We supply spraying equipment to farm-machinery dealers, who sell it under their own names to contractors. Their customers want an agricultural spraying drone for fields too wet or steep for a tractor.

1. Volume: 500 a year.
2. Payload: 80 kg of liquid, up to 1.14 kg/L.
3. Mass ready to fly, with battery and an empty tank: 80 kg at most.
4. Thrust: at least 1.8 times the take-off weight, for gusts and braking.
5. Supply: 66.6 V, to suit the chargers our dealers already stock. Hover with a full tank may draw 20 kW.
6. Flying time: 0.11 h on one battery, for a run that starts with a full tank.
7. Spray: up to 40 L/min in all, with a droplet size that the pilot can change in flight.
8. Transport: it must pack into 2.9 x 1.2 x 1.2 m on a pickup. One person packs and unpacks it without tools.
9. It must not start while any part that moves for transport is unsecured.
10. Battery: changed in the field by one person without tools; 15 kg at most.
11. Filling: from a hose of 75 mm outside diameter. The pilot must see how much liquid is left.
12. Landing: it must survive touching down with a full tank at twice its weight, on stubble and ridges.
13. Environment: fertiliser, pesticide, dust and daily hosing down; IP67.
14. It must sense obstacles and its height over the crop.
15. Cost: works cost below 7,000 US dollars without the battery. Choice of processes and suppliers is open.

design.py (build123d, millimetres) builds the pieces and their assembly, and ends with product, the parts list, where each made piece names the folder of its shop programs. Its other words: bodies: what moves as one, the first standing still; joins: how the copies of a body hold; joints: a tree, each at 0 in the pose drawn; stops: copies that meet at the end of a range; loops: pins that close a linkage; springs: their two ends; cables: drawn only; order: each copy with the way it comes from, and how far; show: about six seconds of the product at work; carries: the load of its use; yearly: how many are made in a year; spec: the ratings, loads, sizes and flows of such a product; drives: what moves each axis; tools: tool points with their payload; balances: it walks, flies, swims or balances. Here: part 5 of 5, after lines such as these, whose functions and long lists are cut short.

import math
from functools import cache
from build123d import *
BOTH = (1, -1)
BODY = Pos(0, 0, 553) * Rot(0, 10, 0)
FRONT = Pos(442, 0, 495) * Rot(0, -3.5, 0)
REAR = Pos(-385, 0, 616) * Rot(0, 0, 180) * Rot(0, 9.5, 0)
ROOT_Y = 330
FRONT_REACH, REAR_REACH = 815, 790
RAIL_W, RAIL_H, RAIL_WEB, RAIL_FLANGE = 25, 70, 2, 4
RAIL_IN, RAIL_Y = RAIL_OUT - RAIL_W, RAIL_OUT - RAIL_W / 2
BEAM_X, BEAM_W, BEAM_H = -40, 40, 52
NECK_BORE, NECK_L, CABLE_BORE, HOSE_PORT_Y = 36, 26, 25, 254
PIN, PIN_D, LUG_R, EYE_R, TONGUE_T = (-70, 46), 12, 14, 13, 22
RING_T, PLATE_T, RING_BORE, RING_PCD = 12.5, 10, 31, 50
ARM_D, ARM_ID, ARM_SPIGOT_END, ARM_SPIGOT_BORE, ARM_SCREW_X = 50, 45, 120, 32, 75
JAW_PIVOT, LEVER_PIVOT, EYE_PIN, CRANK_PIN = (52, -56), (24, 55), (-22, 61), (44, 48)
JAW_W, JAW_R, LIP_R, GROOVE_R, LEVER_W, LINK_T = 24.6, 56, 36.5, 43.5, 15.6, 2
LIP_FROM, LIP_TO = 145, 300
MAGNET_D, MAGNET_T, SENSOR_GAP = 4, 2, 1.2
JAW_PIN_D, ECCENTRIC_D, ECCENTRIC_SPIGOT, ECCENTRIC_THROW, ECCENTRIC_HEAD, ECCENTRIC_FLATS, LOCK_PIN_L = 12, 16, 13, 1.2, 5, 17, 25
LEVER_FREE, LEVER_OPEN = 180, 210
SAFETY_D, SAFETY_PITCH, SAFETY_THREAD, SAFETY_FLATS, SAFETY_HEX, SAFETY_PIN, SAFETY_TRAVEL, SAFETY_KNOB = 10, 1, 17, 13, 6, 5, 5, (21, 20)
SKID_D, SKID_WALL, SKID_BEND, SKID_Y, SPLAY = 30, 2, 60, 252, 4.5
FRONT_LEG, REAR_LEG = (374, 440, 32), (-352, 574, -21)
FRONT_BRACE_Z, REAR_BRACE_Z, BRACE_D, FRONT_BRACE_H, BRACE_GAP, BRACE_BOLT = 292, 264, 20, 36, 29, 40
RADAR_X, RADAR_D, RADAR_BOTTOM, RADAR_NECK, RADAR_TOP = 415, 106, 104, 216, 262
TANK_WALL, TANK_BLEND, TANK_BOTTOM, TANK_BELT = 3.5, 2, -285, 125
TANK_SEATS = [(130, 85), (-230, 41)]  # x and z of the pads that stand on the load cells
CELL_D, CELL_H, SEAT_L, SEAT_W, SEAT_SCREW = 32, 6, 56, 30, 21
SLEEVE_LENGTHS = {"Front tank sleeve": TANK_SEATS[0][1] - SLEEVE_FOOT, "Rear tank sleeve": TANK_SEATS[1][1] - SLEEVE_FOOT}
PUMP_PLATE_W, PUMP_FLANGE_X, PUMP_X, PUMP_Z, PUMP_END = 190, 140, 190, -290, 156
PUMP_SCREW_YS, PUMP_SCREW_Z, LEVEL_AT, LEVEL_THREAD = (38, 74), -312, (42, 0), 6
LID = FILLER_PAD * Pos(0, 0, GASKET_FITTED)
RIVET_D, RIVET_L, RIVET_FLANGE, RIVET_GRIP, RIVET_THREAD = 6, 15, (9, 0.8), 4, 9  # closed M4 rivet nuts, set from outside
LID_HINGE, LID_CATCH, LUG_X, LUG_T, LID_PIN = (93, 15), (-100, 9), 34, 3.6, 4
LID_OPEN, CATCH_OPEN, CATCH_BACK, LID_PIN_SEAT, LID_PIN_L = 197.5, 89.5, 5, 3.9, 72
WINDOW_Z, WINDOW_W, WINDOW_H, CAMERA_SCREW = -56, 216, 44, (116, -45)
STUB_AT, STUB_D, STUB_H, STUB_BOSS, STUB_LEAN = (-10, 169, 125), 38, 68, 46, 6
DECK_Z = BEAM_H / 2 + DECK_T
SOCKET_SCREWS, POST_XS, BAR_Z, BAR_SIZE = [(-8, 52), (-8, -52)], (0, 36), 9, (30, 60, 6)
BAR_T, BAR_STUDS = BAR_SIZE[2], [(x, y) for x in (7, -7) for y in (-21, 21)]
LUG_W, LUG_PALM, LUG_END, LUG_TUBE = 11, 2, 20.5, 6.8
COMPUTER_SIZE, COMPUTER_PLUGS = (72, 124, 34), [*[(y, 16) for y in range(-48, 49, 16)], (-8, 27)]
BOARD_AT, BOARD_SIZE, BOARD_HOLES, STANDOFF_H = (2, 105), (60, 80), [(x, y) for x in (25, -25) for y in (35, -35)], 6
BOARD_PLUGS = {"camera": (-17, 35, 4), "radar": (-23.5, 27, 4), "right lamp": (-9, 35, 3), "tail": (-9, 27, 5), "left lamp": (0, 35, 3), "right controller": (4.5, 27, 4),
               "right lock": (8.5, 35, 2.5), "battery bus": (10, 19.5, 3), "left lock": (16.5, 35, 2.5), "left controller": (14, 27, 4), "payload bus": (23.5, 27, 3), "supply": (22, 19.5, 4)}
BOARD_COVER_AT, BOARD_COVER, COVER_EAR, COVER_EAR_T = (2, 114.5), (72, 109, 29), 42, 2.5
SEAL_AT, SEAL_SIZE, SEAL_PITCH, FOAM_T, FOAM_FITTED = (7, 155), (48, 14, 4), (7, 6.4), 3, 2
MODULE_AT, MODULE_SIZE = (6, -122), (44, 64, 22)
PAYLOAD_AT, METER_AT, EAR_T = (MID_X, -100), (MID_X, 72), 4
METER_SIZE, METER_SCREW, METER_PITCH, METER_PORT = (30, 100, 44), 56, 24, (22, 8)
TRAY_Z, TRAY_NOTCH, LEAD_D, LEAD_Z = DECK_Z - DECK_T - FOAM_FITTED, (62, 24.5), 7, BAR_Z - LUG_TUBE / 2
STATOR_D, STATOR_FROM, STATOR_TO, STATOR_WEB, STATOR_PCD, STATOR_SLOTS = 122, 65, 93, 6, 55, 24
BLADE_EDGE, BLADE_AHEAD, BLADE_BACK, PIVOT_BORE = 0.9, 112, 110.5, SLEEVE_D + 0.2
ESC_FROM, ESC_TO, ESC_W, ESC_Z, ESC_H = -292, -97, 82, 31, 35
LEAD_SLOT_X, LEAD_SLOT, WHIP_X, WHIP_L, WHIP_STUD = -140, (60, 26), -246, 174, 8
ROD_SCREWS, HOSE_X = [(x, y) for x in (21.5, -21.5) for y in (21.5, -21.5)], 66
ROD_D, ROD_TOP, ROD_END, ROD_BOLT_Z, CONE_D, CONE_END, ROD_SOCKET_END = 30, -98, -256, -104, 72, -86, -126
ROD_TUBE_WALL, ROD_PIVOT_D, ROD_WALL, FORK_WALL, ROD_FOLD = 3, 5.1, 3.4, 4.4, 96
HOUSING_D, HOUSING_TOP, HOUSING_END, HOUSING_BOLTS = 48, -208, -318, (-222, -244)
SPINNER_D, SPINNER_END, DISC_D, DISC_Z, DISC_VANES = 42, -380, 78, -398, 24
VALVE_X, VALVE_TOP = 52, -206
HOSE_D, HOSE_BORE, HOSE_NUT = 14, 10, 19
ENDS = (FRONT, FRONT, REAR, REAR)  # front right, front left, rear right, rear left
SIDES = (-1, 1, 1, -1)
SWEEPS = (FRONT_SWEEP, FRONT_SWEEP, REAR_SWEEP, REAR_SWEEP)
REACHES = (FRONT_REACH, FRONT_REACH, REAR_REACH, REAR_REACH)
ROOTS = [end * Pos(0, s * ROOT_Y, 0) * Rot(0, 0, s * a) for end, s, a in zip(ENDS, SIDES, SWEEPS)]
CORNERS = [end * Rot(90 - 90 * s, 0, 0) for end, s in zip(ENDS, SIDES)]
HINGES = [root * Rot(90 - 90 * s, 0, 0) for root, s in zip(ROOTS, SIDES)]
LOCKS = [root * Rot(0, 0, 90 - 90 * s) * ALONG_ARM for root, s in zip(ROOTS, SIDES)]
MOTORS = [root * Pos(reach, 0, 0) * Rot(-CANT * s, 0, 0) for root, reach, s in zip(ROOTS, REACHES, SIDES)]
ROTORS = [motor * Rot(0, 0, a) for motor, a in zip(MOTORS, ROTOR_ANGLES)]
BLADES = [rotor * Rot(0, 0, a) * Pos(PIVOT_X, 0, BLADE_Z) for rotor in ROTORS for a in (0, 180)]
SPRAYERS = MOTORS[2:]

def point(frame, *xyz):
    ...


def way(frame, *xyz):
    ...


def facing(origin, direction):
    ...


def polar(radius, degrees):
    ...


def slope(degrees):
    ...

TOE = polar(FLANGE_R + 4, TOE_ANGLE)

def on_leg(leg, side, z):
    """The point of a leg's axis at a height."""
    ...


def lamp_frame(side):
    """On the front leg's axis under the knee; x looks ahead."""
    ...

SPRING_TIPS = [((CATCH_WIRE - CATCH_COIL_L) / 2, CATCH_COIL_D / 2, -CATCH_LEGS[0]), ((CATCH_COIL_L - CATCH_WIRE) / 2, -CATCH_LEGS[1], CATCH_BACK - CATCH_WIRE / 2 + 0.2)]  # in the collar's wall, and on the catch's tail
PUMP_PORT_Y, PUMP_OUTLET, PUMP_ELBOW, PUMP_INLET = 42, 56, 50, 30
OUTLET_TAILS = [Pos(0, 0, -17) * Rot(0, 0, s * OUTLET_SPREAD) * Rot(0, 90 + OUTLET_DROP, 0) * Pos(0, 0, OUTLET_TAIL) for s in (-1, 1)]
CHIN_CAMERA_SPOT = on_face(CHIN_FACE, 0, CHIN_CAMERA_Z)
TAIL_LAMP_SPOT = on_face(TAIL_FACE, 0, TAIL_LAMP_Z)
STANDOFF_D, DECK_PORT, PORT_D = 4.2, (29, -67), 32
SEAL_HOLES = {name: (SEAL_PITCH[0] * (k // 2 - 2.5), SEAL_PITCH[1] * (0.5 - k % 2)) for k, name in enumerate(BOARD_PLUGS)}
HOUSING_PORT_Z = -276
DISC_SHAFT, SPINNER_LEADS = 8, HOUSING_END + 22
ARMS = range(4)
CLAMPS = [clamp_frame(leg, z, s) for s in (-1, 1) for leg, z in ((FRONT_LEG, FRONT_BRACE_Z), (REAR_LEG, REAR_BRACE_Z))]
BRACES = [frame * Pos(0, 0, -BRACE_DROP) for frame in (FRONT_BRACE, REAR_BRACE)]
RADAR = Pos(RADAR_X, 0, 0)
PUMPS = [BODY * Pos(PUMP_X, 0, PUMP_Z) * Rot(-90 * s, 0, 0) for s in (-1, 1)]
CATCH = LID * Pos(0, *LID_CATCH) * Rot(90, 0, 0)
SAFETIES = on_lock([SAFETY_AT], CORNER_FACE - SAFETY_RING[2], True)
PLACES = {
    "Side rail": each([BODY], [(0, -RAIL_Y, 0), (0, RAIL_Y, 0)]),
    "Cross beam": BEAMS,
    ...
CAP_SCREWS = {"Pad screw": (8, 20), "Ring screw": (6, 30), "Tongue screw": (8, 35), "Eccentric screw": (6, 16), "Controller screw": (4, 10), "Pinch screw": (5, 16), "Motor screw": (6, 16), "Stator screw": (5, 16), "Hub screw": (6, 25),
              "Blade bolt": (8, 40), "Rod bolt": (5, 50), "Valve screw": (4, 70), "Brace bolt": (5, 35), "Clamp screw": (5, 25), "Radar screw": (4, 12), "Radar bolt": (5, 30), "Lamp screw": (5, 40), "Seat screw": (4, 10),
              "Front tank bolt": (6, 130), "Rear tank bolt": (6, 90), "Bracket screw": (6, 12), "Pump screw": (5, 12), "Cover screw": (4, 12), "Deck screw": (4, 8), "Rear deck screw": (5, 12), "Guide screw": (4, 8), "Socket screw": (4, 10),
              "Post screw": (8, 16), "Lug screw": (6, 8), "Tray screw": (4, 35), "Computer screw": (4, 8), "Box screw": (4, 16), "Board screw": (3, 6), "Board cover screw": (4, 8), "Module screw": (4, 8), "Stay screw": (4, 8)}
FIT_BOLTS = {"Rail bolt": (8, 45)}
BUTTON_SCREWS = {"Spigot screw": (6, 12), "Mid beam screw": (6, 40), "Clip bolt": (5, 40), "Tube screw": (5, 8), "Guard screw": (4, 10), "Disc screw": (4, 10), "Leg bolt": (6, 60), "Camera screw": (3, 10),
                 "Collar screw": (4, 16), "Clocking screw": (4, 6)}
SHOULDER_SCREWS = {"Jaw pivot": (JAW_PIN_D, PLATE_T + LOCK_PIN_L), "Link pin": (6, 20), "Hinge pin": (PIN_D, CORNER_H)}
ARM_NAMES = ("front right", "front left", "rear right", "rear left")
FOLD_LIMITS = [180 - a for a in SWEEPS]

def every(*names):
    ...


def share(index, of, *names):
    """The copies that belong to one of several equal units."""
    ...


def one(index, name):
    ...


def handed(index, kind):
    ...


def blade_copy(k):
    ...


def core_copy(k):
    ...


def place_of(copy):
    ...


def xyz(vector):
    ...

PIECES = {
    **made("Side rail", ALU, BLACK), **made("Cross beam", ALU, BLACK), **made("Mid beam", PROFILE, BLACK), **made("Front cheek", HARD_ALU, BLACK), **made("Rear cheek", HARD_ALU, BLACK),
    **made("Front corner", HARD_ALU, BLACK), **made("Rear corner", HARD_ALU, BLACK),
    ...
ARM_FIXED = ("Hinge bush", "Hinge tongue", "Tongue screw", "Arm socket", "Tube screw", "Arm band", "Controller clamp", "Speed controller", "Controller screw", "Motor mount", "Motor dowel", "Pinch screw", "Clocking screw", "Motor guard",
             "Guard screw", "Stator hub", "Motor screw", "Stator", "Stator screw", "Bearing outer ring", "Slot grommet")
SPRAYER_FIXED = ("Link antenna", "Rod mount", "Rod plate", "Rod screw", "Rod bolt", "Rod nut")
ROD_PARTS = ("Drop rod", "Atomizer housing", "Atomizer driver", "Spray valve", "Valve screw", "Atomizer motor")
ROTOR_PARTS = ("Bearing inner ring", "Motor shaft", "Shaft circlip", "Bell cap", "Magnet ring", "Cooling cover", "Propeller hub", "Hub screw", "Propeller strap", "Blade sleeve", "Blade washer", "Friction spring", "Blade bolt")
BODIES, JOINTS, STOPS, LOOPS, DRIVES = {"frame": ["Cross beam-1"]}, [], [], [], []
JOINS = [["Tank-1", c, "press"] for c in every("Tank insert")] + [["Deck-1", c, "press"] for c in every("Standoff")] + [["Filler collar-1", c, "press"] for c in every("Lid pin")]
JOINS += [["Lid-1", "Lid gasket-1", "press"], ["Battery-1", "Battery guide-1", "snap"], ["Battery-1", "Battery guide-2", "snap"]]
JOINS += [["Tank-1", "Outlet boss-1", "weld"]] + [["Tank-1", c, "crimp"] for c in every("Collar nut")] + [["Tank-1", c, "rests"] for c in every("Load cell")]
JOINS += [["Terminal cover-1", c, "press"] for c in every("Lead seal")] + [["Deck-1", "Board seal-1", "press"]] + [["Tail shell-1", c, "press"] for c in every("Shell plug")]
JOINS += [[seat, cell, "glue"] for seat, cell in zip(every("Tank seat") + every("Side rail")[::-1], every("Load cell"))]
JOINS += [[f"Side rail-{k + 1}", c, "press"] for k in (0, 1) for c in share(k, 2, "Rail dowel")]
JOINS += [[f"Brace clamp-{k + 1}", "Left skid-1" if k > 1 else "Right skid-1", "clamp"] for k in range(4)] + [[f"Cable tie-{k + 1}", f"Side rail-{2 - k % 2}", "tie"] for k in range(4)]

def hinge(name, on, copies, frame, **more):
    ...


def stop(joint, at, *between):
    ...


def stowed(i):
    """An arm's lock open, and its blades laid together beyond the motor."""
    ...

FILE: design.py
for i, n in enumerate(ARM_NAMES):
    tube, clip = handed(i, "tube"), f"{'Lower' if i < 2 else 'Upper'} clip-{1 if SIDES[i] > 0 else 2}"
    other, side = (i + 2) % 4, n.split()[1]
    hinge(f"{n} arm", "frame", [tube, share(i, 4, "Cable liner")[1], *share(i, 4, *ARM_FIXED), *(share(i - 2, 2, *SPRAYER_FIXED) if i > 1 else [])], HINGES[i] * Pos(*PIN), range=[0, FOLD_LIMITS[i]],
          after=stowed(i) | stowed(other) | {f"{side} rod": ROD_FOLD} | ({f"rear {side} arm": FOLD_LIMITS[other]} if i < 2 else {}), holds_by=[one(i, "Lock jaw"), one(i, "Arm socket")])
    hinge(f"{n} safety", "frame", share(i, 4, "Safety pin"), SAFETIES[i], type="slide", range=[0, SAFETY_TRAVEL])
    hinge(f"{n} lever", "frame", share(i, 4, "Lock lever", "Jaw magnet"), LOCKS[i] * Pos(*LEVER_PIVOT), range=[0, LEVER_OPEN], after={f"{n} safety": SAFETY_TRAVEL}, holds_by=share(i, 4, "Safety pin", "Lock lever"))
    hinge(f"{n} link", f"{n} lever", share(i, 4, "Lock link", "Link pin", "Link nut"), LOCKS[i] * Pos(*CRANK_PIN))
    hinge(f"{n} jaw", "frame", share(i, 4, "Lock jaw", "Link eye"), LOCKS[i] * Pos(*JAW_PIVOT))
    LOOPS.append({"between": [f"{n} link", f"{n} jaw"], "at": xyz(point(LOCKS[i], *EYE_PIN, 0)), "axis": xyz(way(LOCKS[i], 0, 0, 1))})
    hinge(f"{n} rotor", f"{n} arm", share(i, 4, *ROTOR_PARTS), ROTORS[i] * Pos(0, 0, STATOR_TO))
    DRIVES.append({"joint": f"{n} rotor", "by": share(i, 4, "Stator", "Magnet ring"), "rated": 27, "peak": 55, "speed": 12900})  # lifts 37.5 kg at 1,510 rpm and 27 N m, 75 kg at 2,140 rpm and 54 N m
    for k in (2 * i, 2 * i + 1):
        hinge(f"{n} blade {k % 2 + 1}", f"{n} rotor", [blade_copy(k), core_copy(k)], BLADES[k], range=[-BLADE_BACK, BLADE_AHEAD] if SIDES[i] < 0 else [-BLADE_AHEAD, BLADE_BACK], holds_by=[f"Blade washer-{2 * k + 1}", blade_copy(k)])
        JOINS.append([blade_copy(k), core_copy(k), "overmould"])
    stop(f"{n} arm", 0, one(i, "Arm socket"), one(i, "Flange ring"))
    stop(f"{n} arm", FOLD_LIMITS[i], one(i, "Arm band"), clip)
    stop(f"{n} lever", 0, one(i, "Lock lever"), one(i, "Flange ring"))
    stop(f"{n} lever", LEVER_OPEN, one(i, "Lock lever"), one(i, "Flange ring"))
    JOINS += [[tube, one(i, "Arm socket"), "glue"], [tube, one(i, "Arm band"), "press"], [tube, one(i, "Slot grommet"), "press"], [tube, one(i, "Motor mount"), "clamp"], [tube, one(i, "Controller clamp"), "clamp"],
              [one(i, "Bell cap"), one(i, "Motor shaft"), "press"], [one(i, "Bell cap"), one(i, "Magnet ring"), "glue"], [one(i, "Motor shaft"), one(i, "Shaft circlip"), "snap"],
              [one(i, "Lock lever"), one(i, "Jaw magnet"), "glue"], [one(i, "Lock plate"), one(i, "Jaw pivot"), "glue"], [f"Cross beam-{i // 2 + 1}", handed(i, "corner"), "glue"], [f"Cross beam-{i // 2 + 1}", one(i, "Port grommet"), "press"],
              *[[one(i, seat), liner, "press"] for seat, liner in zip(("Flange ring", "Arm socket"), share(i, 4, "Cable liner"))]]
    JOINS += [[one(i, a), c, "press"] for a, b in (("Hinge tongue", "Hinge bush"), ("Motor mount", "Motor dowel"), ("Stator hub", "Bearing outer ring"), ("Motor shaft", "Bearing inner ring")) for c in share(i, 4, b)]
for k, side in enumerate(("right", "left")):
    hinge(f"{side} rod", f"rear {side} arm", share(k, 2, *ROD_PARTS), SPRAYERS[k] * facing((0, 0, ROD_BOLT_Z), (0, -1, 0)), range=[0, ROD_FOLD], holds_by=share(k, 2, "Rod mount", "Drop rod"))
    hinge(f"{side} disc", f"{side} rod", share(k, 2, "Atomizer rotor", "Spray disc", "Disc screw"), SPRAYERS[k] * Pos(0, 0, SPINNER_END))
    hinge(f"{side} pump", "frame", share(k, 2, "Pump impeller"), PUMPS[k] * Pos(0, 0, 80))
    DRIVES += [{"joint": f"{side} disc", "by": share(k, 2, "Atomizer motor", "Atomizer rotor"), "rated": 0.35, "peak": 0.5, "speed": 90000},  # flings 9 L/min at 15,000 rpm, 20 L/min at 7,000
               {"joint": f"{side} pump", "by": [f"{side.title()} pump-1", f"Pump impeller-{k + 1}"], "rated": 0.24, "peak": 0.5, "speed": 36000}]
hinge("catch", "frame", ["Lid catch-1"], LID * facing((0, *LID_CATCH), (1, 0, 0)), range=[0, CATCH_OPEN], holds_by=["Lid catch-1", "Lid-1"])
hinge("lid", "frame", ["Lid-1", "Lid gasket-1", "Tank vent-1", "Vent nut-1"], LID * facing((0, *LID_HINGE), (-1, 0, 0)), range=[0, LID_OPEN], after={"catch": CATCH_OPEN}, holds_by=["Lid catch-1", "Lid-1"])


def put(copies, frame=Location(), direction=(0, 0, 1), travel=60):
    return [{"put": [copies] if isinstance(copies, str) else copies, "from": xyz(way(frame, *direction)), "travel": travel}]


def first(copy):
    return [{"put": [copy]}]


def fit(copies, sense=1, travel=None):
    """Each copy along its own axis; those that come the same way share a step."""
    steps = {}
    for copy in copies:
        name = copy.rsplit("-", 1)[0]
        length = {**CAP_SCREWS, **BUTTON_SCREWS, **FIT_BOLTS}.get(name, (0, 14))[1] + (SHOULDER_SCREWS[name][1] + 4 if name in SHOULDER_SCREWS else 0)
        direction = xyz(way(place_of(copy), 0, 0, sense))
        steps.setdefault((name, *(round(v, 3) + 0 for v in direction)), {"put": [], "from": direction, "travel": travel or length + 2})["put"].append(copy)
    return list(steps.values())


def group(name, steps, frame, direction, travel):
    return [{"group": name, "steps": steps}] + put(f"@{name}", frame, direction, travel)


def end_frame(e):
    steps = first(f"Cross beam-{e + 1}") + fit(share(e, 2, "Port grommet"))
    for i in (2 * e, 2 * e + 1):
        corner_steps = first(handed(i, "corner")) + put(handed(i, "cheek"), CORNERS[i], (0, -1, 0), 75) + fit(share(i, 4, "Pad screw")) + put(one(i, "Lock plate"), ROOTS[i], (1, 0, 0), 20)
        corner_steps += fit(share(i, 4, "Lock sensor"), travel=20) + fit(share(i, 4, "Sensor nut"), travel=10) + put(one(i, "Flange ring"), ROOTS[i], (1, 0, 0), 30) + fit(share(i, 4, "Ring screw"), travel=40)
        corner_steps += fit(share(i, 4, "Cable liner")[:1])
        steps += group(f"{ARM_NAMES[i]} corner", corner_steps, CORNERS[i], (0, 1, 0), 75) + fit(share(i, 4, "Spigot screw"))
    return steps


def rail_steps(k):
    return group(f"{('right', 'left')[k]} rail", first(f"Side rail-{k + 1}") + fit(share(k, 2, "Rail dowel", "Rail spacer", "Clip spacer"), travel=RAIL_W + 2), BODY, (-1, 0, 0), 90)


def rail_bolts(e):
    copies = lambda name: [f"{name}-{8 * s + 4 * e + k + 1}" for s in (0, 1) for k in range(4)]
    return fit(copies("Rail bolt") + copies("Rail washer") + copies("Rail nut"))


def motor_steps(i):
    m, n, mine = MOTORS[i], ARM_NAMES[i], lambda *names: share(i, 4, *names)
    steps = first(one(i, "Stator hub"))
    for k, sense in ((0, -1), (1, 1)):
        steps += put([mine("Bearing outer ring")[k], mine("Bearing inner ring")[k]], m, (0, 0, sense), 25)
    steps += put(mine("Stator"), m, travel=45) + fit(mine("Stator screw"))
    bell = first(one(i, "Bell cap")) + put(mine("Magnet ring"), m, (0, 0, -1), 20) + put(mine("Motor shaft"), m, travel=80)
    return steps + group(f"{n} bell", bell, m, (0, 0, 1), 70) + put(mine("Shaft circlip"), m, (0, 0, -1), 12)


def guard_steps(k):
    m, mine = SPRAYERS[k], lambda *names: share(k, 2, *names)
    steps = first(one(k + 2, "Motor guard")) + put(mine("Rod mount"), m, (0, 0, -1), 20) + put(mine("Rod plate"), m, travel=110) + fit(mine("Rod screw"), travel=21) + put(mine("Drop rod"), m, (0, 0, -1), 40) + fit(mine("Rod bolt", "Rod nut"))
    steps += put(mine("Atomizer housing"), m, (0, 0, -1), 60) + put(mine("Atomizer motor", "Atomizer rotor"), m, (0, 0, -1), 30) + put(mine("Spray disc"), m, (0, 0, -1), 20) + fit(mine("Disc screw"))
    return steps + put(mine("Atomizer driver"), m, (-1, 0, 0), 20) + put(mine("Spray valve"), m, (1, 0, 0), 40) + fit(mine("Valve screw"))


def arm_steps(i):
    m, n, mine = MOTORS[i], ARM_NAMES[i], lambda *names: share(i, 4, *names)
    tongue = first(one(i, "Hinge tongue")) + fit(mine("Hinge bush"))
    steps = first(handed(i, "tube")) + put(mine("Arm band"), m, (-1, 0, 0), 150) + put(mine("Arm socket"), m, (-1, 0, 0), 100) + fit(mine("Tube screw") + mine("Cable liner")[1:])
    steps += group(f"{n} tongue", tongue, HINGES[i], (0, 1, 0), 30) + fit(mine("Tongue screw")) + put(mine("Controller clamp"), m, (1, 0, 0), 280) + put(mine("Motor mount"), m, (1, 0, 0), 100) + fit(mine("Clocking screw", "Pinch screw", "Motor dowel"))
    steps += put(mine("Slot grommet"), ROOTS[i], travel=15) + put(mine("Speed controller"), m, travel=20) + fit(mine("Controller screw"))
    steps += group(f"{n} motor", motor_steps(i), m, (0, 0, 1), 20) + fit(mine("Motor screw"), travel=110)
    if i > 1:
        steps += fit(share(i - 2, 2, "Link antenna")) + group(f"{n} sprayer", guard_steps(i - 2), m, (0, 0, -1), 110)
    else:
        steps += put(mine("Motor guard"), m, (0, 0, -1), 110)
    steps = group(f"{n} arm", steps + fit(mine("Guard screw")), HINGES[i], (0, 1, 0), 100) + fit(mine("Hinge pin", "Hinge nut"))
    steps += group(f"{n} jaw", first(one(i, "Lock jaw")) + fit(mine("Link eye"), -1), LOCKS[i], (*polar(1, (LIP_FROM + LIP_TO) / 2), 0), 30) + fit(mine("Jaw pivot"))
    steps += [{"put": mine("Pivot nut"), "path": [xyz(way(ROOTS[i], -1, 0, 0) * 18), xyz(way(ROOTS[i], 0, 0, -1) * 40)]}]
    steps += group(f"{n} lever", first(one(i, "Lock lever")) + fit(mine("Jaw magnet"), -1, 6), ROOTS[i], (0, 0, 1), 60)
    steps += fit(mine("Lock eccentric"), travel=LOCK_PIN_L + PLATE_T + 2) + fit(mine("Eccentric washer", "Eccentric screw"))
    steps += put(mine("Lock link"), ROOTS[i], (0, 0, 1), 40) + fit(mine("Link pin")) + fit(mine("Link nut"), travel=11)
    return steps + fit(mine("Safety ring"), travel=5) + put(mine("Safety body", "Safety pin"), SAFETIES[i], travel=SAFETY_THREAD + SAFETY_TRAVEL + 2)


def propeller_steps(i):
    m, mine = MOTORS[i], lambda *names: share(i, 4, *names)
    washers = mine("Blade washer")
    steps = put(mine("Cooling cover"), m, travel=10) + put(mine("Propeller hub"), m, travel=10) + fit(mine("Hub screw")) + put(mine("Blade sleeve"), m, travel=10) + put(washers[::2], m, travel=30)
    for k in (2 * i, 2 * i + 1):
        steps += group(f"blade {k + 1}", first(core_copy(k)) + put(blade_copy(k), m, travel=70), m, (0, 0, 1), 30)
    return steps + put(washers[1::2], m, travel=10) + put(mine("Friction spring"), m, travel=10) + put(mine("Propeller strap"), m, travel=10) + fit(mine("Blade bolt"))


def brace_steps(end, k, spacers):
    return group(f"{end.lower()} brace", first(f"{end} brace-1") + fit(spacers, travel=BRACE_D + 2), BRACES[k], (0, 0, -1), 45)


def skid_steps(k):
    steps = first(("Right skid-1", "Left skid-1")[k])
    for j in (2 * k, 2 * k + 1):
        steps += put(f"Brace clamp-{j + 1}", CLAMPS[j], travel=380) + put(f"Leg socket-{j + 1}", CLAMPS[j], travel=80)
    steps += fit([f"Lamp spacer-{k + 1}"], travel=SKID_D + 2) + put(f"Leg lamp-{k + 1}", PLACES["Leg lamp"][k], (1, 0, 0), 20) + fit([f"Lamp screw-{k + 1}"])
    return group(f"{('right', 'left')[k]} skid", steps, Location(), (0, 0, -1), 90) + fit(share(k, 2, "Leg bolt", "Leg nut"))


DECK_STEPS = first("Deck-1") + fit(every("Standoff"), -1) + put(every("Battery guide"), FRONT, travel=70) + fit(every("Guide screw"))
DECK_STEPS += fit(every("Deck grommet", "Board seal")) + put("Hub board-1", FRONT, travel=20) + fit(every("Board screw")) + put("Power module-1", FRONT, travel=20) + fit(every("Module screw"))
TRAY_STEPS = first("Terminal cover-1") + put(every("Lead seal"), FRONT, travel=30)
TANK_STEPS = first("Tank-1") + fit(every("Tank insert")) + fit(every("Outlet boss"), -1) + fit(every("Collar nut"), travel=RIVET_L + 2)
TANK_STEPS += put("Collar gasket-1", LID, travel=10) + put("Filler collar-1", LID, travel=20) + fit(every("Collar screw"))
TANK_STEPS += group("lid", first("Lid-1") + put("Lid gasket-1", LID, (0, 0, -1), 15) + fit(every("Tank vent", "Vent nut")), LID, (0, 0, 1), 30)
TANK_STEPS += put("Catch spring-1", LID, (0, -1, 0), 25) + put("Lid catch-1", LID, (0, -1, 0), 30) + put(every("Lid pin"), LID, (1, 0, 0), 80)
PUMP_STEPS = first("Pump bracket-1") + put(["Right pump-1", "Pump impeller-1"], BODY, (1, 0, 0), 20) + put(["Left pump-1", "Pump impeller-2"], BODY, (1, 0, 0), 20) + fit(every("Pump screw", "Level sensor"))
NOSE_STEPS = first("Nose cover-1") + put("Nose camera-1", FRONT, (-1, 0, 0), 40) + fit(every("Camera screw")[:2])
CHIN_STEPS = first("Nose shell-1") + fit(["Chin camera-1", "Stud nut-4"])
TAIL_STEPS = first("Tail cover-1") + fit(every("RTK antenna", "Tail lamp") + every("Stud nut")[:3])
ORDER = end_frame(0) + rail_steps(0) + rail_steps(1) + rail_bolts(0) + group("rear frame", end_frame(1), BODY, (-1, 0, 0), 100) + rail_bolts(1)
ORDER += group("deck", DECK_STEPS, FRONT, (0, 0, 1), 130) + fit(every("Deck screw")) + put("Mid beam-1", FRONT, travel=60) + fit(every("Mid beam screw", "Rear deck screw"))
ORDER += put(["Payload hub-1", "Flow meter-1"], FRONT, (0, 0, -1), 20) + fit(every("Box screw")) + put("Battery socket-1", FRONT, travel=30) + fit(every("Socket screw")) + put(every("Bus bar"), FRONT, (0, 0, -1), 20) + fit(every("Post screw"))
ORDER += put(every("Cable lug"), FRONT, (0, 0, -1), 20) + fit(every("Lug screw")) + put("Terminal gasket-1", FRONT, (0, 0, -1), 40) + group("terminal cover", TRAY_STEPS, FRONT, (0, 0, -1), 40) + fit(every("Tray screw"))
ORDER += put("Board gasket-1", FRONT, travel=30) + put("Board cover-1", FRONT, travel=30) + fit(every("Board cover screw"))
ORDER += put("Flight computer-1", REAR, travel=20) + put("Radio-1", REAR, (0, 0, -1), 20) + fit(every("Computer screw"))
ORDER += [step for copy in every("Upper clip", "Lower clip") for step in put(copy, place_of(copy), (1, 0, 0), 20)] + put(every("Clip washer"), BODY, (1, 0, 0), 24)
ORDER += fit(every("Clip bolt"), travel=150) + fit(every("Clip nut washer", "Clip nut"))
ORDER += put(every("Tank seat", "Cover stay"), BODY, travel=20) + fit(every("Seat screw", "Stay screw")) + [{"put": every("Cable tie"), "in_place": "tied"}]
ORDER += [step for i in ARMS for step in arm_steps(i)]
ORDER += group("nose", NOSE_STEPS, FRONT, (0, 0, 1), 190) + group("tail", TAIL_STEPS, REAR, (0, 0, 1), 60) + fit(every("Cover screw"))
ORDER += group("chin", CHIN_STEPS, FRONT, (0, 0, -1), 140) + fit(every("Camera screw")[2:])
ORDER += [{"put": ["Tail shell-1"], "path": [xyz(way(REAR, 0, 0, -1) * 24), xyz(way(REAR, 1, 0, -1) * 70)]}] + fit(every("Shell screw", "Shell plug"))
ORDER += skid_steps(0) + skid_steps(1) + brace_steps("Front", 0, every("Brace spacer")[:4]) + brace_steps("Rear", 1, every("Brace spacer")[4:]) + fit(every("Brace bolt", "Brace nut", "Clamp screw"))
ORDER += group("radar", first("Radar-1") + put("Radar bracket-1", travel=20) + fit(every("Radar screw")), Location(), (-1, 0, 0), 40) + fit(every("Radar bolt")) + fit(every("Radar nut"), travel=9)
ORDER += put(every("Load cell"), BODY, travel=20) + group("tank", TANK_STEPS, BODY, (0, 0, 1), 420)
ORDER += [step for name, n in SLEEVE_LENGTHS.items() for step in fit(every(name), -1, n + 2)] + fit(every("Tank washer", "Front tank bolt", "Rear tank bolt"))
ORDER += group("pumps", PUMP_STEPS, BODY, (0, 0, -1), 30) + fit(every("Bracket screw")) + put("Tank outlet-1", BODY, (0, 0, -1), 20)
ORDER += [step for i in ARMS for step in propeller_steps(i)] + put("Battery-1", FRONT, travel=370)

# Supply. The battery gives 66.6 V and 300 A in loaded hover (800 A for seconds) through its own switch and protection to the socket and the two sealed bus bars.
#   66.6 V, 75 A each: bus bars > two 10 mm2 silicone leads > each speed controller > three 10 mm2 phase leads > its motor.
#   66.6 V, 10 A each: rear speed controller's 15 A outlet > atomizer driver > three phase leads > disc motor, and > spray valve.
#   66.6 V, 6 A, 11 A at peak: the socket's 15 A fuse > payload hub > both pumps, flow meter, level sensor and load cells.
#   12 V, 1.5 A: the socket's first 3 A fuse > power module > flight computer, whose fused outputs feed radio, tail lamp and rear lock sensors. Nothing else hangs on it.
#   66.6 V, 0.7 A: the socket's second 3 A fuse > hub board > a fuse and a switch for the leg lamps, and a fuse for the 40 W converter.
#   12 V, 1.8 A: that converter > a fuse each for the radar, the cameras and the flight computer's second input, which takes over if the first fails; 5 V for the front lock sensors.
#   CAN: flight computer > rear controllers > atomizer drivers, which work the valves; and > hub board > front controllers, radar, payload hub and battery.
#   Video: chin camera > nose camera <> radio, by a lead of their own, which also switches the nose lamp.
#   Stop: the radio's disarm command or the battery's switch cuts the drives, and a lock lever that isn't home, or over 80 kg in the tank, bars their start; the aircraft has no stop button.
# Spray. Vent > tank > strainer > two pumps > flow meter > valves > discs, in 14 x 10 hose with a wire helix against kinks: 20 L/min a side takes about 1.1 bar.
# Slack. A folding arm draws 220 mm through its hinge. Each lead has 235 mm or more in a coil inside the tube, each hose 250 mm in a bight ahead of the tank,
#   and shock cords draw coil and bight back with 20 to 45 N as the arm unfolds
# Where they slide through corner and hinge, the leads wear a braided sleeve
def spots(frame, *places, side=1, body="frame"):
    return [(body, point(frame, x, side * y, z)) for x, y, z in places]


def cable(d, finish, route):
    """A run through the given corners, which are rounded, and through the points that bring their own heading."""
    through = [(*route[0], route[1][1] - route[0][1])]
    for k in range(1, len(route) - 1):
        (body, at, *heading), a, b = route[k], route[k][1] - route[k - 1][1], route[k + 1][1] - route[k][1]
        if heading or a.get_angle(b) < 1:
            through.append((body, at, *(heading or [b])))
            continue
        back = min(max(3.6 * d * slope(a.get_angle(b) / 2), 2 * d), a.length * (0.95 if k == 1 else 0.49), b.length * (0.95 if k == len(route) - 2 else 0.49))
        through += [(body, at - a.normalized() * back, a), (body, at + b.normalized() * back, b)]
    through.append((*route[-1], route[-1][1] - route[-2][1]))
    return {"d": d, "finish": finish, "through": [[body, [round(v, 1) for v in at], [round(v, 3) for v in to.normalized()]] for body, at, to in through]}


def along_arm(i, x, y, z, heading=(1, 0, 0)):
    s = SIDES[i]
    return f"{ARM_NAMES[i]} arm" if x > 0 else "frame", point(ROOTS[i], x, s * y, z), way(ROOTS[i], heading[0], s * heading[1], heading[2])


COIL_R, COIL_PITCH, COIL_FROM, COIL_QUARTERS = 18, 56, 150, 25

def down_the_arm(i, z, start):
    """From inside the cross beam, through the corner and the hinge, and round the coil, which begins at an angle from the hinge's side."""
    s, y = SIDES[i], -5 * (i > 1)
    route = spots(ENDS[i], (BEAM_X, 132, z), (BEAM_X, ROOT_Y + BEAM_X * slope(SWEEPS[i]) - 8 * (i > 1), z), side=s)
    route += [along_arm(i, x, y, z) for x in (-26, -2, 2, 80)] + [along_arm(i, COIL_FROM - 30, *polar(COIL_R - 5, start - 55), (3, *polar(1, start + 35)))]
    turns = [(COIL_FROM + COIL_PITCH * k / 4, start + 90 * k) for k in range(COIL_QUARTERS)]
    route += [along_arm(i, x, *polar(COIL_R, a), (COIL_PITCH / math.tau, *polar(COIL_R, a + 90))) for x, a in turns]
    x, a = turns[-1]
    return route + [along_arm(i, x + 30, *polar(COIL_R - 2, a + 55), (3, *polar(1, a + 145)))]


def to_controller(i, z, start, y):
    slot = REACHES[i] + LEAD_SLOT_X
    return down_the_arm(i, z, start) + [along_arm(i, slot - 90, y, 12)] + spots(ROOTS[i], (slot + 8, y, 6), (slot + 12, y, ESC_Z), side=SIDES[i], body=f"{ARM_NAMES[i]} arm")


def under_rail(side, y, z):
    return spots(FRONT, (-75, 156, z - 4), side=side) + spots(BODY, (268, y, z - 6), (200, y, z), (-150, y, z), (-244, y, z - 8), side=side)


def from_board(plug):
    """From a plug on the hub board down through its hole in the seal."""
    x, y = BOARD_AT[0] + BOARD_PLUGS[plug][0], BOARD_AT[1] + BOARD_PLUGS[plug][1]
    hole, top = (SEAL_AT[0] + SEAL_HOLES[plug][0], SEAL_AT[1] + SEAL_HOLES[plug][1]), DECK_Z + BOARD_COVER[2] - 3.5
    return spots(FRONT, (x, y, DECK_Z + STANDOFF_H + 8), (x, y, top), (*hole, top), (*hole, -22))


def board_lead(plug, route):
    return cable(BOARD_PLUGS[plug][2], DARK, from_board(plug) + route)


def through_deck(x, y):
    return spots(FRONT, *[(DECK_PORT[0] + x, DECK_PORT[1] + y, z) for z in (DECK_Z + 22, -22)])


def from_socket(y):
    return spots(FRONT, (8, y, DECK_Z + 22), (DECK_PORT[0], y, DECK_Z + 22))


def from_computer(k):
    y, z = COMPUTER_PLUGS[k]
    return spots(REAR, (BEAM_X + 44, y, BEAM_H / 2 + z), (BEAM_X + 66, y, BEAM_H / 2 + z))


def to_the_tail(side):
    return under_rail(side, 224, -55.7) + spots(REAR, (-100, 120, -72), (-40, 100, -62), (4, 84, -20), (34, 40, 4), (44, 0, 24), side=-side)


RED, DARK, HOSE, CORD = "red rubber", "black rubber", "#e6e6e2 plastic", "#2a2a2c rubber"
HOSE_Y, HOSE_Z = RAIL_IN + 8, -52  # under the rail, loose in the ties
CABLES = []
for i, s in enumerate(SIDES):
    side = ARM_NAMES[i].split()[1]
    arm, rod, motor = f"{ARM_NAMES[i]} arm", f"{side} rod", MOTORS[i]
    for post_x, pole, z, start, y in zip(POST_XS, BOTH, (7.5, 0), (150, 210), (7.5, 0)):
        x, lug_y = BAR_STUDS[3 if i < 2 else 1]
        x, lug_z = post_x + x, LEAD_Z
        if i < 2:
            route = spots(FRONT, (x, lug_y + LUG_END - 8, lug_z), (x, 70, lug_z), (BEAM_X, 106, z), side=s)
        else:
            route = spots(FRONT, (x, lug_y + LUG_END - 8, lug_z), (x, 70, lug_z), (x - 8, 108, -40 + 4 * pole), side=-s) + under_rail(-s, 224.2, -45.2 + 3.6 * pole)
            route += spots(REAR, (-96, -130, -62 + 4 * pole), (-92, -10, z - 4), (BEAM_X, 116, z), side=s)
        CABLES.append(cable(LEAD_D, RED if pole > 0 and i < 2 else DARK, route + to_controller(i, z, start, y)[1:]))
    if i < 2:
        start = from_board(f"{side} controller") + spots(FRONT, *([(28, 90, -26), (8, 62, -10)] if s > 0 else [(30, -36, -30), (8, -64, -8)]), (-22, s * 82, -6), (BEAM_X, s * 104, -6))
    else:
        start = from_computer(3 + 3 * s) + spots(REAR, (30, 86, 30), (-10, 108, 40), (-84, 100, 40), (-96, 50, 6), (-72, 66, -6), (BEAM_X, 112, -6), side=s)
    CABLES.append(cable(4, DARK, start + to_controller(i, -6, 260, -6)[1:]))
    slot = REACHES[i] + LEAD_SLOT_X - LEAD_SLOT[0] / 2
    CABLES.append(cable(4, CORD, spots(ROOTS[i], (COIL_FROM - 50, -4, -7), (COIL_FROM, -11, 0), (slot - 60, -11, 0), (slot + 3, -3, ARM_ID / 2), side=s, body=arm)))
    CABLES += [cable(7, DARK, spots(motor, (ESC_TO, y, 45), (-64, y, 45), (-51, y, STATOR_FROM - 5), body=arm)) for y in (-7.5, 0, 7.5)]
    sensor = spots(ROOTS[i], (-LEVER_W / 2 - SENSOR_GAP - 18, *TOE), (-36, *TOE), *[(-32, *polar(36, a)) for a in (0, -47, -90, -118)], (-48, -19, -36), side=s)
    if i < 2:
        CABLES.append(board_lead(f"{side} lock", (sensor + spots(FRONT, (8, 246, -30), (18, 200, -22), side=s))[::-1]))
    else:
        CABLES.append(cable(2.5, DARK, sensor + spots(REAR, (14, 270, -34), (5.5, 252, -14), (5.5, 236, 22), (6, 200, 38), (10, 100, 42), side=s) + from_computer(3 + 2 * s)[::-1]))
        CABLES.append(cable(3, DARK, spots(REAR, (BEAM_X - 20, 40, -36), (-88, 44, -34), (-76, 72, -10), (BEAM_X, 112, -9.5), side=s) + down_the_arm(i, -9.5, 300)[1:]
                            + spots(ROOTS[i], (REAR_REACH + WHIP_X - 6, -13, -6), (REAR_REACH + WHIP_X, 0, WHIP_STUD - ARM_D / 2), side=s, body=arm)))
        CABLES.append(cable(3, DARK, from_computer(3 + s) + spots(REAR, (20, 110, 52), (STUB_AT[0], STUB_AT[1], 66), (STUB_AT[0], STUB_AT[1], STUB_AT[2] - 12), side=s)))
        CABLES.append(cable(5, DARK, spots(motor, (-112, 32, ESC_Z), (-108, 32, -8), (-40, 36, -12), (2, 30, -24), (6, 9, -56), (6, 6, -78), body=arm)
                            + spots(motor, (7, 6, -118), (6, 6, -250), (2, 0, HOUSING_PORT_Z + 2), (-HOUSING_D / 2, 0, HOUSING_PORT_Z + 2), body=rod)))
        CABLES += [cable(2, DARK, spots(motor, (-HOUSING_D / 2, y, HOUSING_PORT_Z - 3), (0, y, HOUSING_PORT_Z - 3), (0, y, SPINNER_LEADS - 1), body=rod)) for y in (-2.1, 0, 2.1)]
        CABLES.append(cable(2.5, DARK, spots(motor, (-HOUSING_D / 2, 3.5, HOUSING_PORT_Z), (34, 3.5, HOUSING_PORT_Z), (41, 2, -262), body=rod)))
        port = METER_AT[1] - 1.5 * METER_PITCH * s
        hose = spots(FRONT, (METER_AT[0], port, -18), *[(METER_AT[0], port, -70), (METER_AT[0] + 8, -62, -84)][:2 * (s > 0)])
        CABLES.append(cable(4, CORD, spots(BODY, (246, 150, -224), (166, 110, -238), (PUMP_FLANGE_X + 2, PUMP_PLATE_W / 2 - 2, -266), (PUMP_FLANGE_X + 2, PUMP_PLATE_W / 2 - 4, TANK_BOTTOM - 12), side=-s)))
        hose += spots(BODY, (246, 74, -232), (246, 176, -232), (214, 206, -50), (100, HOSE_Y, HOSE_Z), (-90, HOSE_Y, HOSE_Z), (-140, 228, -64), (-200, 250, -44), side=-s)
        hose += spots(REAR, (-140, HOSE_PORT_Y, 0), (-56, HOSE_PORT_Y, 0), side=s) + [along_arm(i, x, 7, 0) for x in (-22, -2, 2, 80)] + [along_arm(i, x, 0, 0) for x in (COIL_FROM, REAR_REACH + WHIP_X)]
        CABLES.append(cable(HOSE_D, HOSE, hose + spots(motor, (-120, 0, -10), (HOSE_X + 4, 0, -2), (HOSE_X - 2, 0, -110), body=arm) + spots(motor, (VALVE_X, 0, VALVE_TOP + 30), (VALVE_X, 0, VALVE_TOP), body=rod)))
for k, s in enumerate((-1, 1)):
    CABLES.append(cable(HOSE_D, DARK, spots(PLACES["Tank outlet"][0] * OUTLET_TAILS[k], (0, 0, 0), (0, 0, 30)) + spots(BODY, (PUMP_X - PUMP_INLET, PUMP_PORT_Y, PUMP_Z - PUMP_ELBOW), side=s)))
    CABLES.append(cable(HOSE_D, DARK, spots(BODY, (PUMP_X, PUMP_PORT_Y, PUMP_Z + PUMP_OUTLET), (PUMP_X, PUMP_PORT_Y, -185), side=s) + spots(FRONT, (METER_AT[0] - 4, METER_AT[1] + METER_PITCH / 2 * s, -112), (METER_AT[0], METER_AT[1] + METER_PITCH / 2 * s, -18))))
    CABLES.append(cable(5, DARK, spots(FRONT, (PAYLOAD_AT[0], PAYLOAD_AT[1] + 12 * s, -44), (PAYLOAD_AT[0], PAYLOAD_AT[1] + 12 * s, -100)) + spots(BODY, (PUMP_X - 20, s * 112, -215), (PUMP_X - 8, s * 116, PUMP_Z + 30))))
    lamp = spots(lamp_frame(s), (27, 0, 86), (24, 0, 106)) + [("frame", on_leg(FRONT_LEG, s, z) + Vector(34, -s * 14, 12)) for z in (250, 320)]
    CABLES.append(board_lead(("right lamp", "left lamp")[k], spots(FRONT, (10, s * 120, -70), (-10, s * 150, -120)) + lamp[::-1]))
    for x, z in TANK_SEATS:
        way_back = spots(BODY, (x + CELL_D / 2, RAIL_Y, z - 3), (x + 28, RAIL_Y, max(z - 12, 39)), (x + 40, 197.5, 39), (x + 48, 197.5, 28), (168, 197.5, 28), side=s)
        way_back += spots(BODY, (172, s * 182, -4), (184, s * 150, -84), (184, PAYLOAD_AT[1] + 24, -104)) + spots(FRONT, (PAYLOAD_AT[0] - 8, PAYLOAD_AT[1] + 24, -44))
        CABLES.append(cable(2.5, DARK, way_back))
CABLES += [
    board_lead("supply", (from_socket(-24) + through_deck(3, 6) + spots(FRONT, (38, 60, -22)))[::-1]),
    board_lead("battery bus", (from_socket(-18) + through_deck(8, 3) + spots(FRONT, (44, 60, -22)))[::-1]),
    board_lead("tail", spots(FRONT, (-12, 156, -56)) + to_the_tail(1) + from_computer(3)[::-1]),
    cable(4, DARK, spots(FRONT, (8, -38, DECK_Z + 14), (22, -38, DECK_Z + 14), (16, -74, DECK_Z + 14), (16, MODULE_AT[1] + MODULE_SIZE[1] / 2, DECK_Z + 14))),
    cable(5, DARK, spots(FRONT, (MODULE_AT[0] + MODULE_SIZE[0] / 2, -110, DECK_Z + 12), (50, -106, DECK_Z + 16)) + through_deck(4, -6) + spots(FRONT, (16, -96, -46)) + to_the_tail(-1) + from_computer(7)[::-1]),
    cable(3, DARK, spots(FRONT, (116, -20, WINDOW_Z), (70, -20, WINDOW_Z), (10, -100, -60)) + under_rail(-1, 219.3, -57.8) + spots(REAR, (-104, 112, -72), (-90, 20, -36), (BEAM_X - 20, 0, -36))),
    cable(3, DARK, spots(FRONT * CHIN_CAMERA_SPOT, (0, 0, -12), (0, 0, -44)) + spots(FRONT, (90, 0, WINDOW_Z), (116, 0, WINDOW_Z))),
    cable(4, DARK, spots(REAR, (BEAM_X + 20, 0, -36), (6, 0, -32), (6, 0, 6), (-8, 0, BEAM_H / 2))),
    cable(3, DARK, spots(REAR, (BEAM_X + 36, 8, 54), (30, 6, 56)) + spots(REAR * TAIL_LAMP_SPOT, (0, 0, -28), (0, 0, -12))),
    board_lead("camera", spots(FRONT, (70, 20, WINDOW_Z), (116, 20, WINDOW_Z))),
    board_lead("radar", spots(FRONT, (0, 80, -90), (-14, 70, -150)) + spots(RADAR, (0, 80, RADAR_TOP + 20), (0, 80, RADAR_TOP - 24), (0, RADAR_D / 2 + 4, RADAR_TOP - 24))),
    cable(6, DARK, from_socket(-31) + through_deck(-5, 0) + spots(FRONT, (10, -90, -58), (-50, -146, -52), (-190, -150, -40), (PAYLOAD_AT[0] + 15, PAYLOAD_AT[1] - 28, -30))),
    board_lead("payload bus", spots(FRONT, (14, -42, -66), (-48, -150, -56), (-190, -154, -44), (PAYLOAD_AT[0] + 15, PAYLOAD_AT[1] - 28, -36))),
    cable(3, DARK, spots(FRONT, (PAYLOAD_AT[0], PAYLOAD_AT[1] + 32, -6), (METER_AT[0], METER_AT[1] - METER_SIZE[1] / 2, -6))),
    cable(3, DARK, spots(BODY, (*LEVEL_AT, TANK_BOTTOM - 14), (*LEVEL_AT, TANK_BOTTOM - 34), (70, -110, TANK_BOTTOM - 14), (140, -112, TANK_BOTTOM - 6), (156, -104, -200)) + spots(FRONT, (PAYLOAD_AT[0] - 8, PAYLOAD_AT[1], -90), (PAYLOAD_AT[0] - 8, PAYLOAD_AT[1], -44))),
]

PARKED = {joint: at for i in ARMS for joint, at in stowed(i).items() if "rotor" not in joint}
SPRAYING = {f"{n} rotor": stowed(i)[f"{n} rotor"] - 1080 * SIDES[i] for i, n in enumerate(ARM_NAMES)} | {f"{side} {unit}": 2160 for side in ("right", "left") for unit in ("disc", "pump")}
FOLDS = [(f"{n} arm", fold) for n, fold in zip(ARM_NAMES, FOLD_LIMITS)]
SHOW = [{"move": SPRAYING, "seconds": 3, "steady": True},  # a spraying run
        {"move": {f"{n} safety": SAFETY_TRAVEL for n in ARM_NAMES}, "seconds": 0.3},  # safety pins drawn
        {"move": PARKED | {"right rod": ROD_FOLD, "left rod": ROD_FOLD, "catch": CATCH_OPEN}, "seconds": 1},  # blades together, rods up, locks open
        {"move": dict(FOLDS[2:]) | {"lid": LID_OPEN}, "seconds": 1.2},  # the rear arms fold first
        {"move": dict(FOLDS[:2]), "seconds": 1.2}]

product = {
    "name": "Agricultural spraying drone",
    "yearly": 500,
    "pieces": PIECES,
    "bodies": BODIES,
    "joins": JOINS,
    "joints": JOINTS,
    "stops": STOPS,
    "loops": LOOPS,
    "drives": DRIVES,
    "springs": [{"copy": "Catch spring-1", "from": ["frame", xyz(point(CATCH, *SPRING_TIPS[0]))], "to": ["catch", xyz(point(CATCH, *SPRING_TIPS[1]))]}],
    "tools": [{"on": "Tank-1", "at": xyz(BODY.position), "payload_kg": 80}],
    "balances": True,
    "cables": CABLES,
    "order": ORDER,
    "show": SHOW,
    "carries": [{"on": ["Tank-1"], "newtons": 785}],
    "spec": {"grams": 70000, "volts": 66.6, "watts": 20000, "ip": 67, "run_hours": 0.11},
}
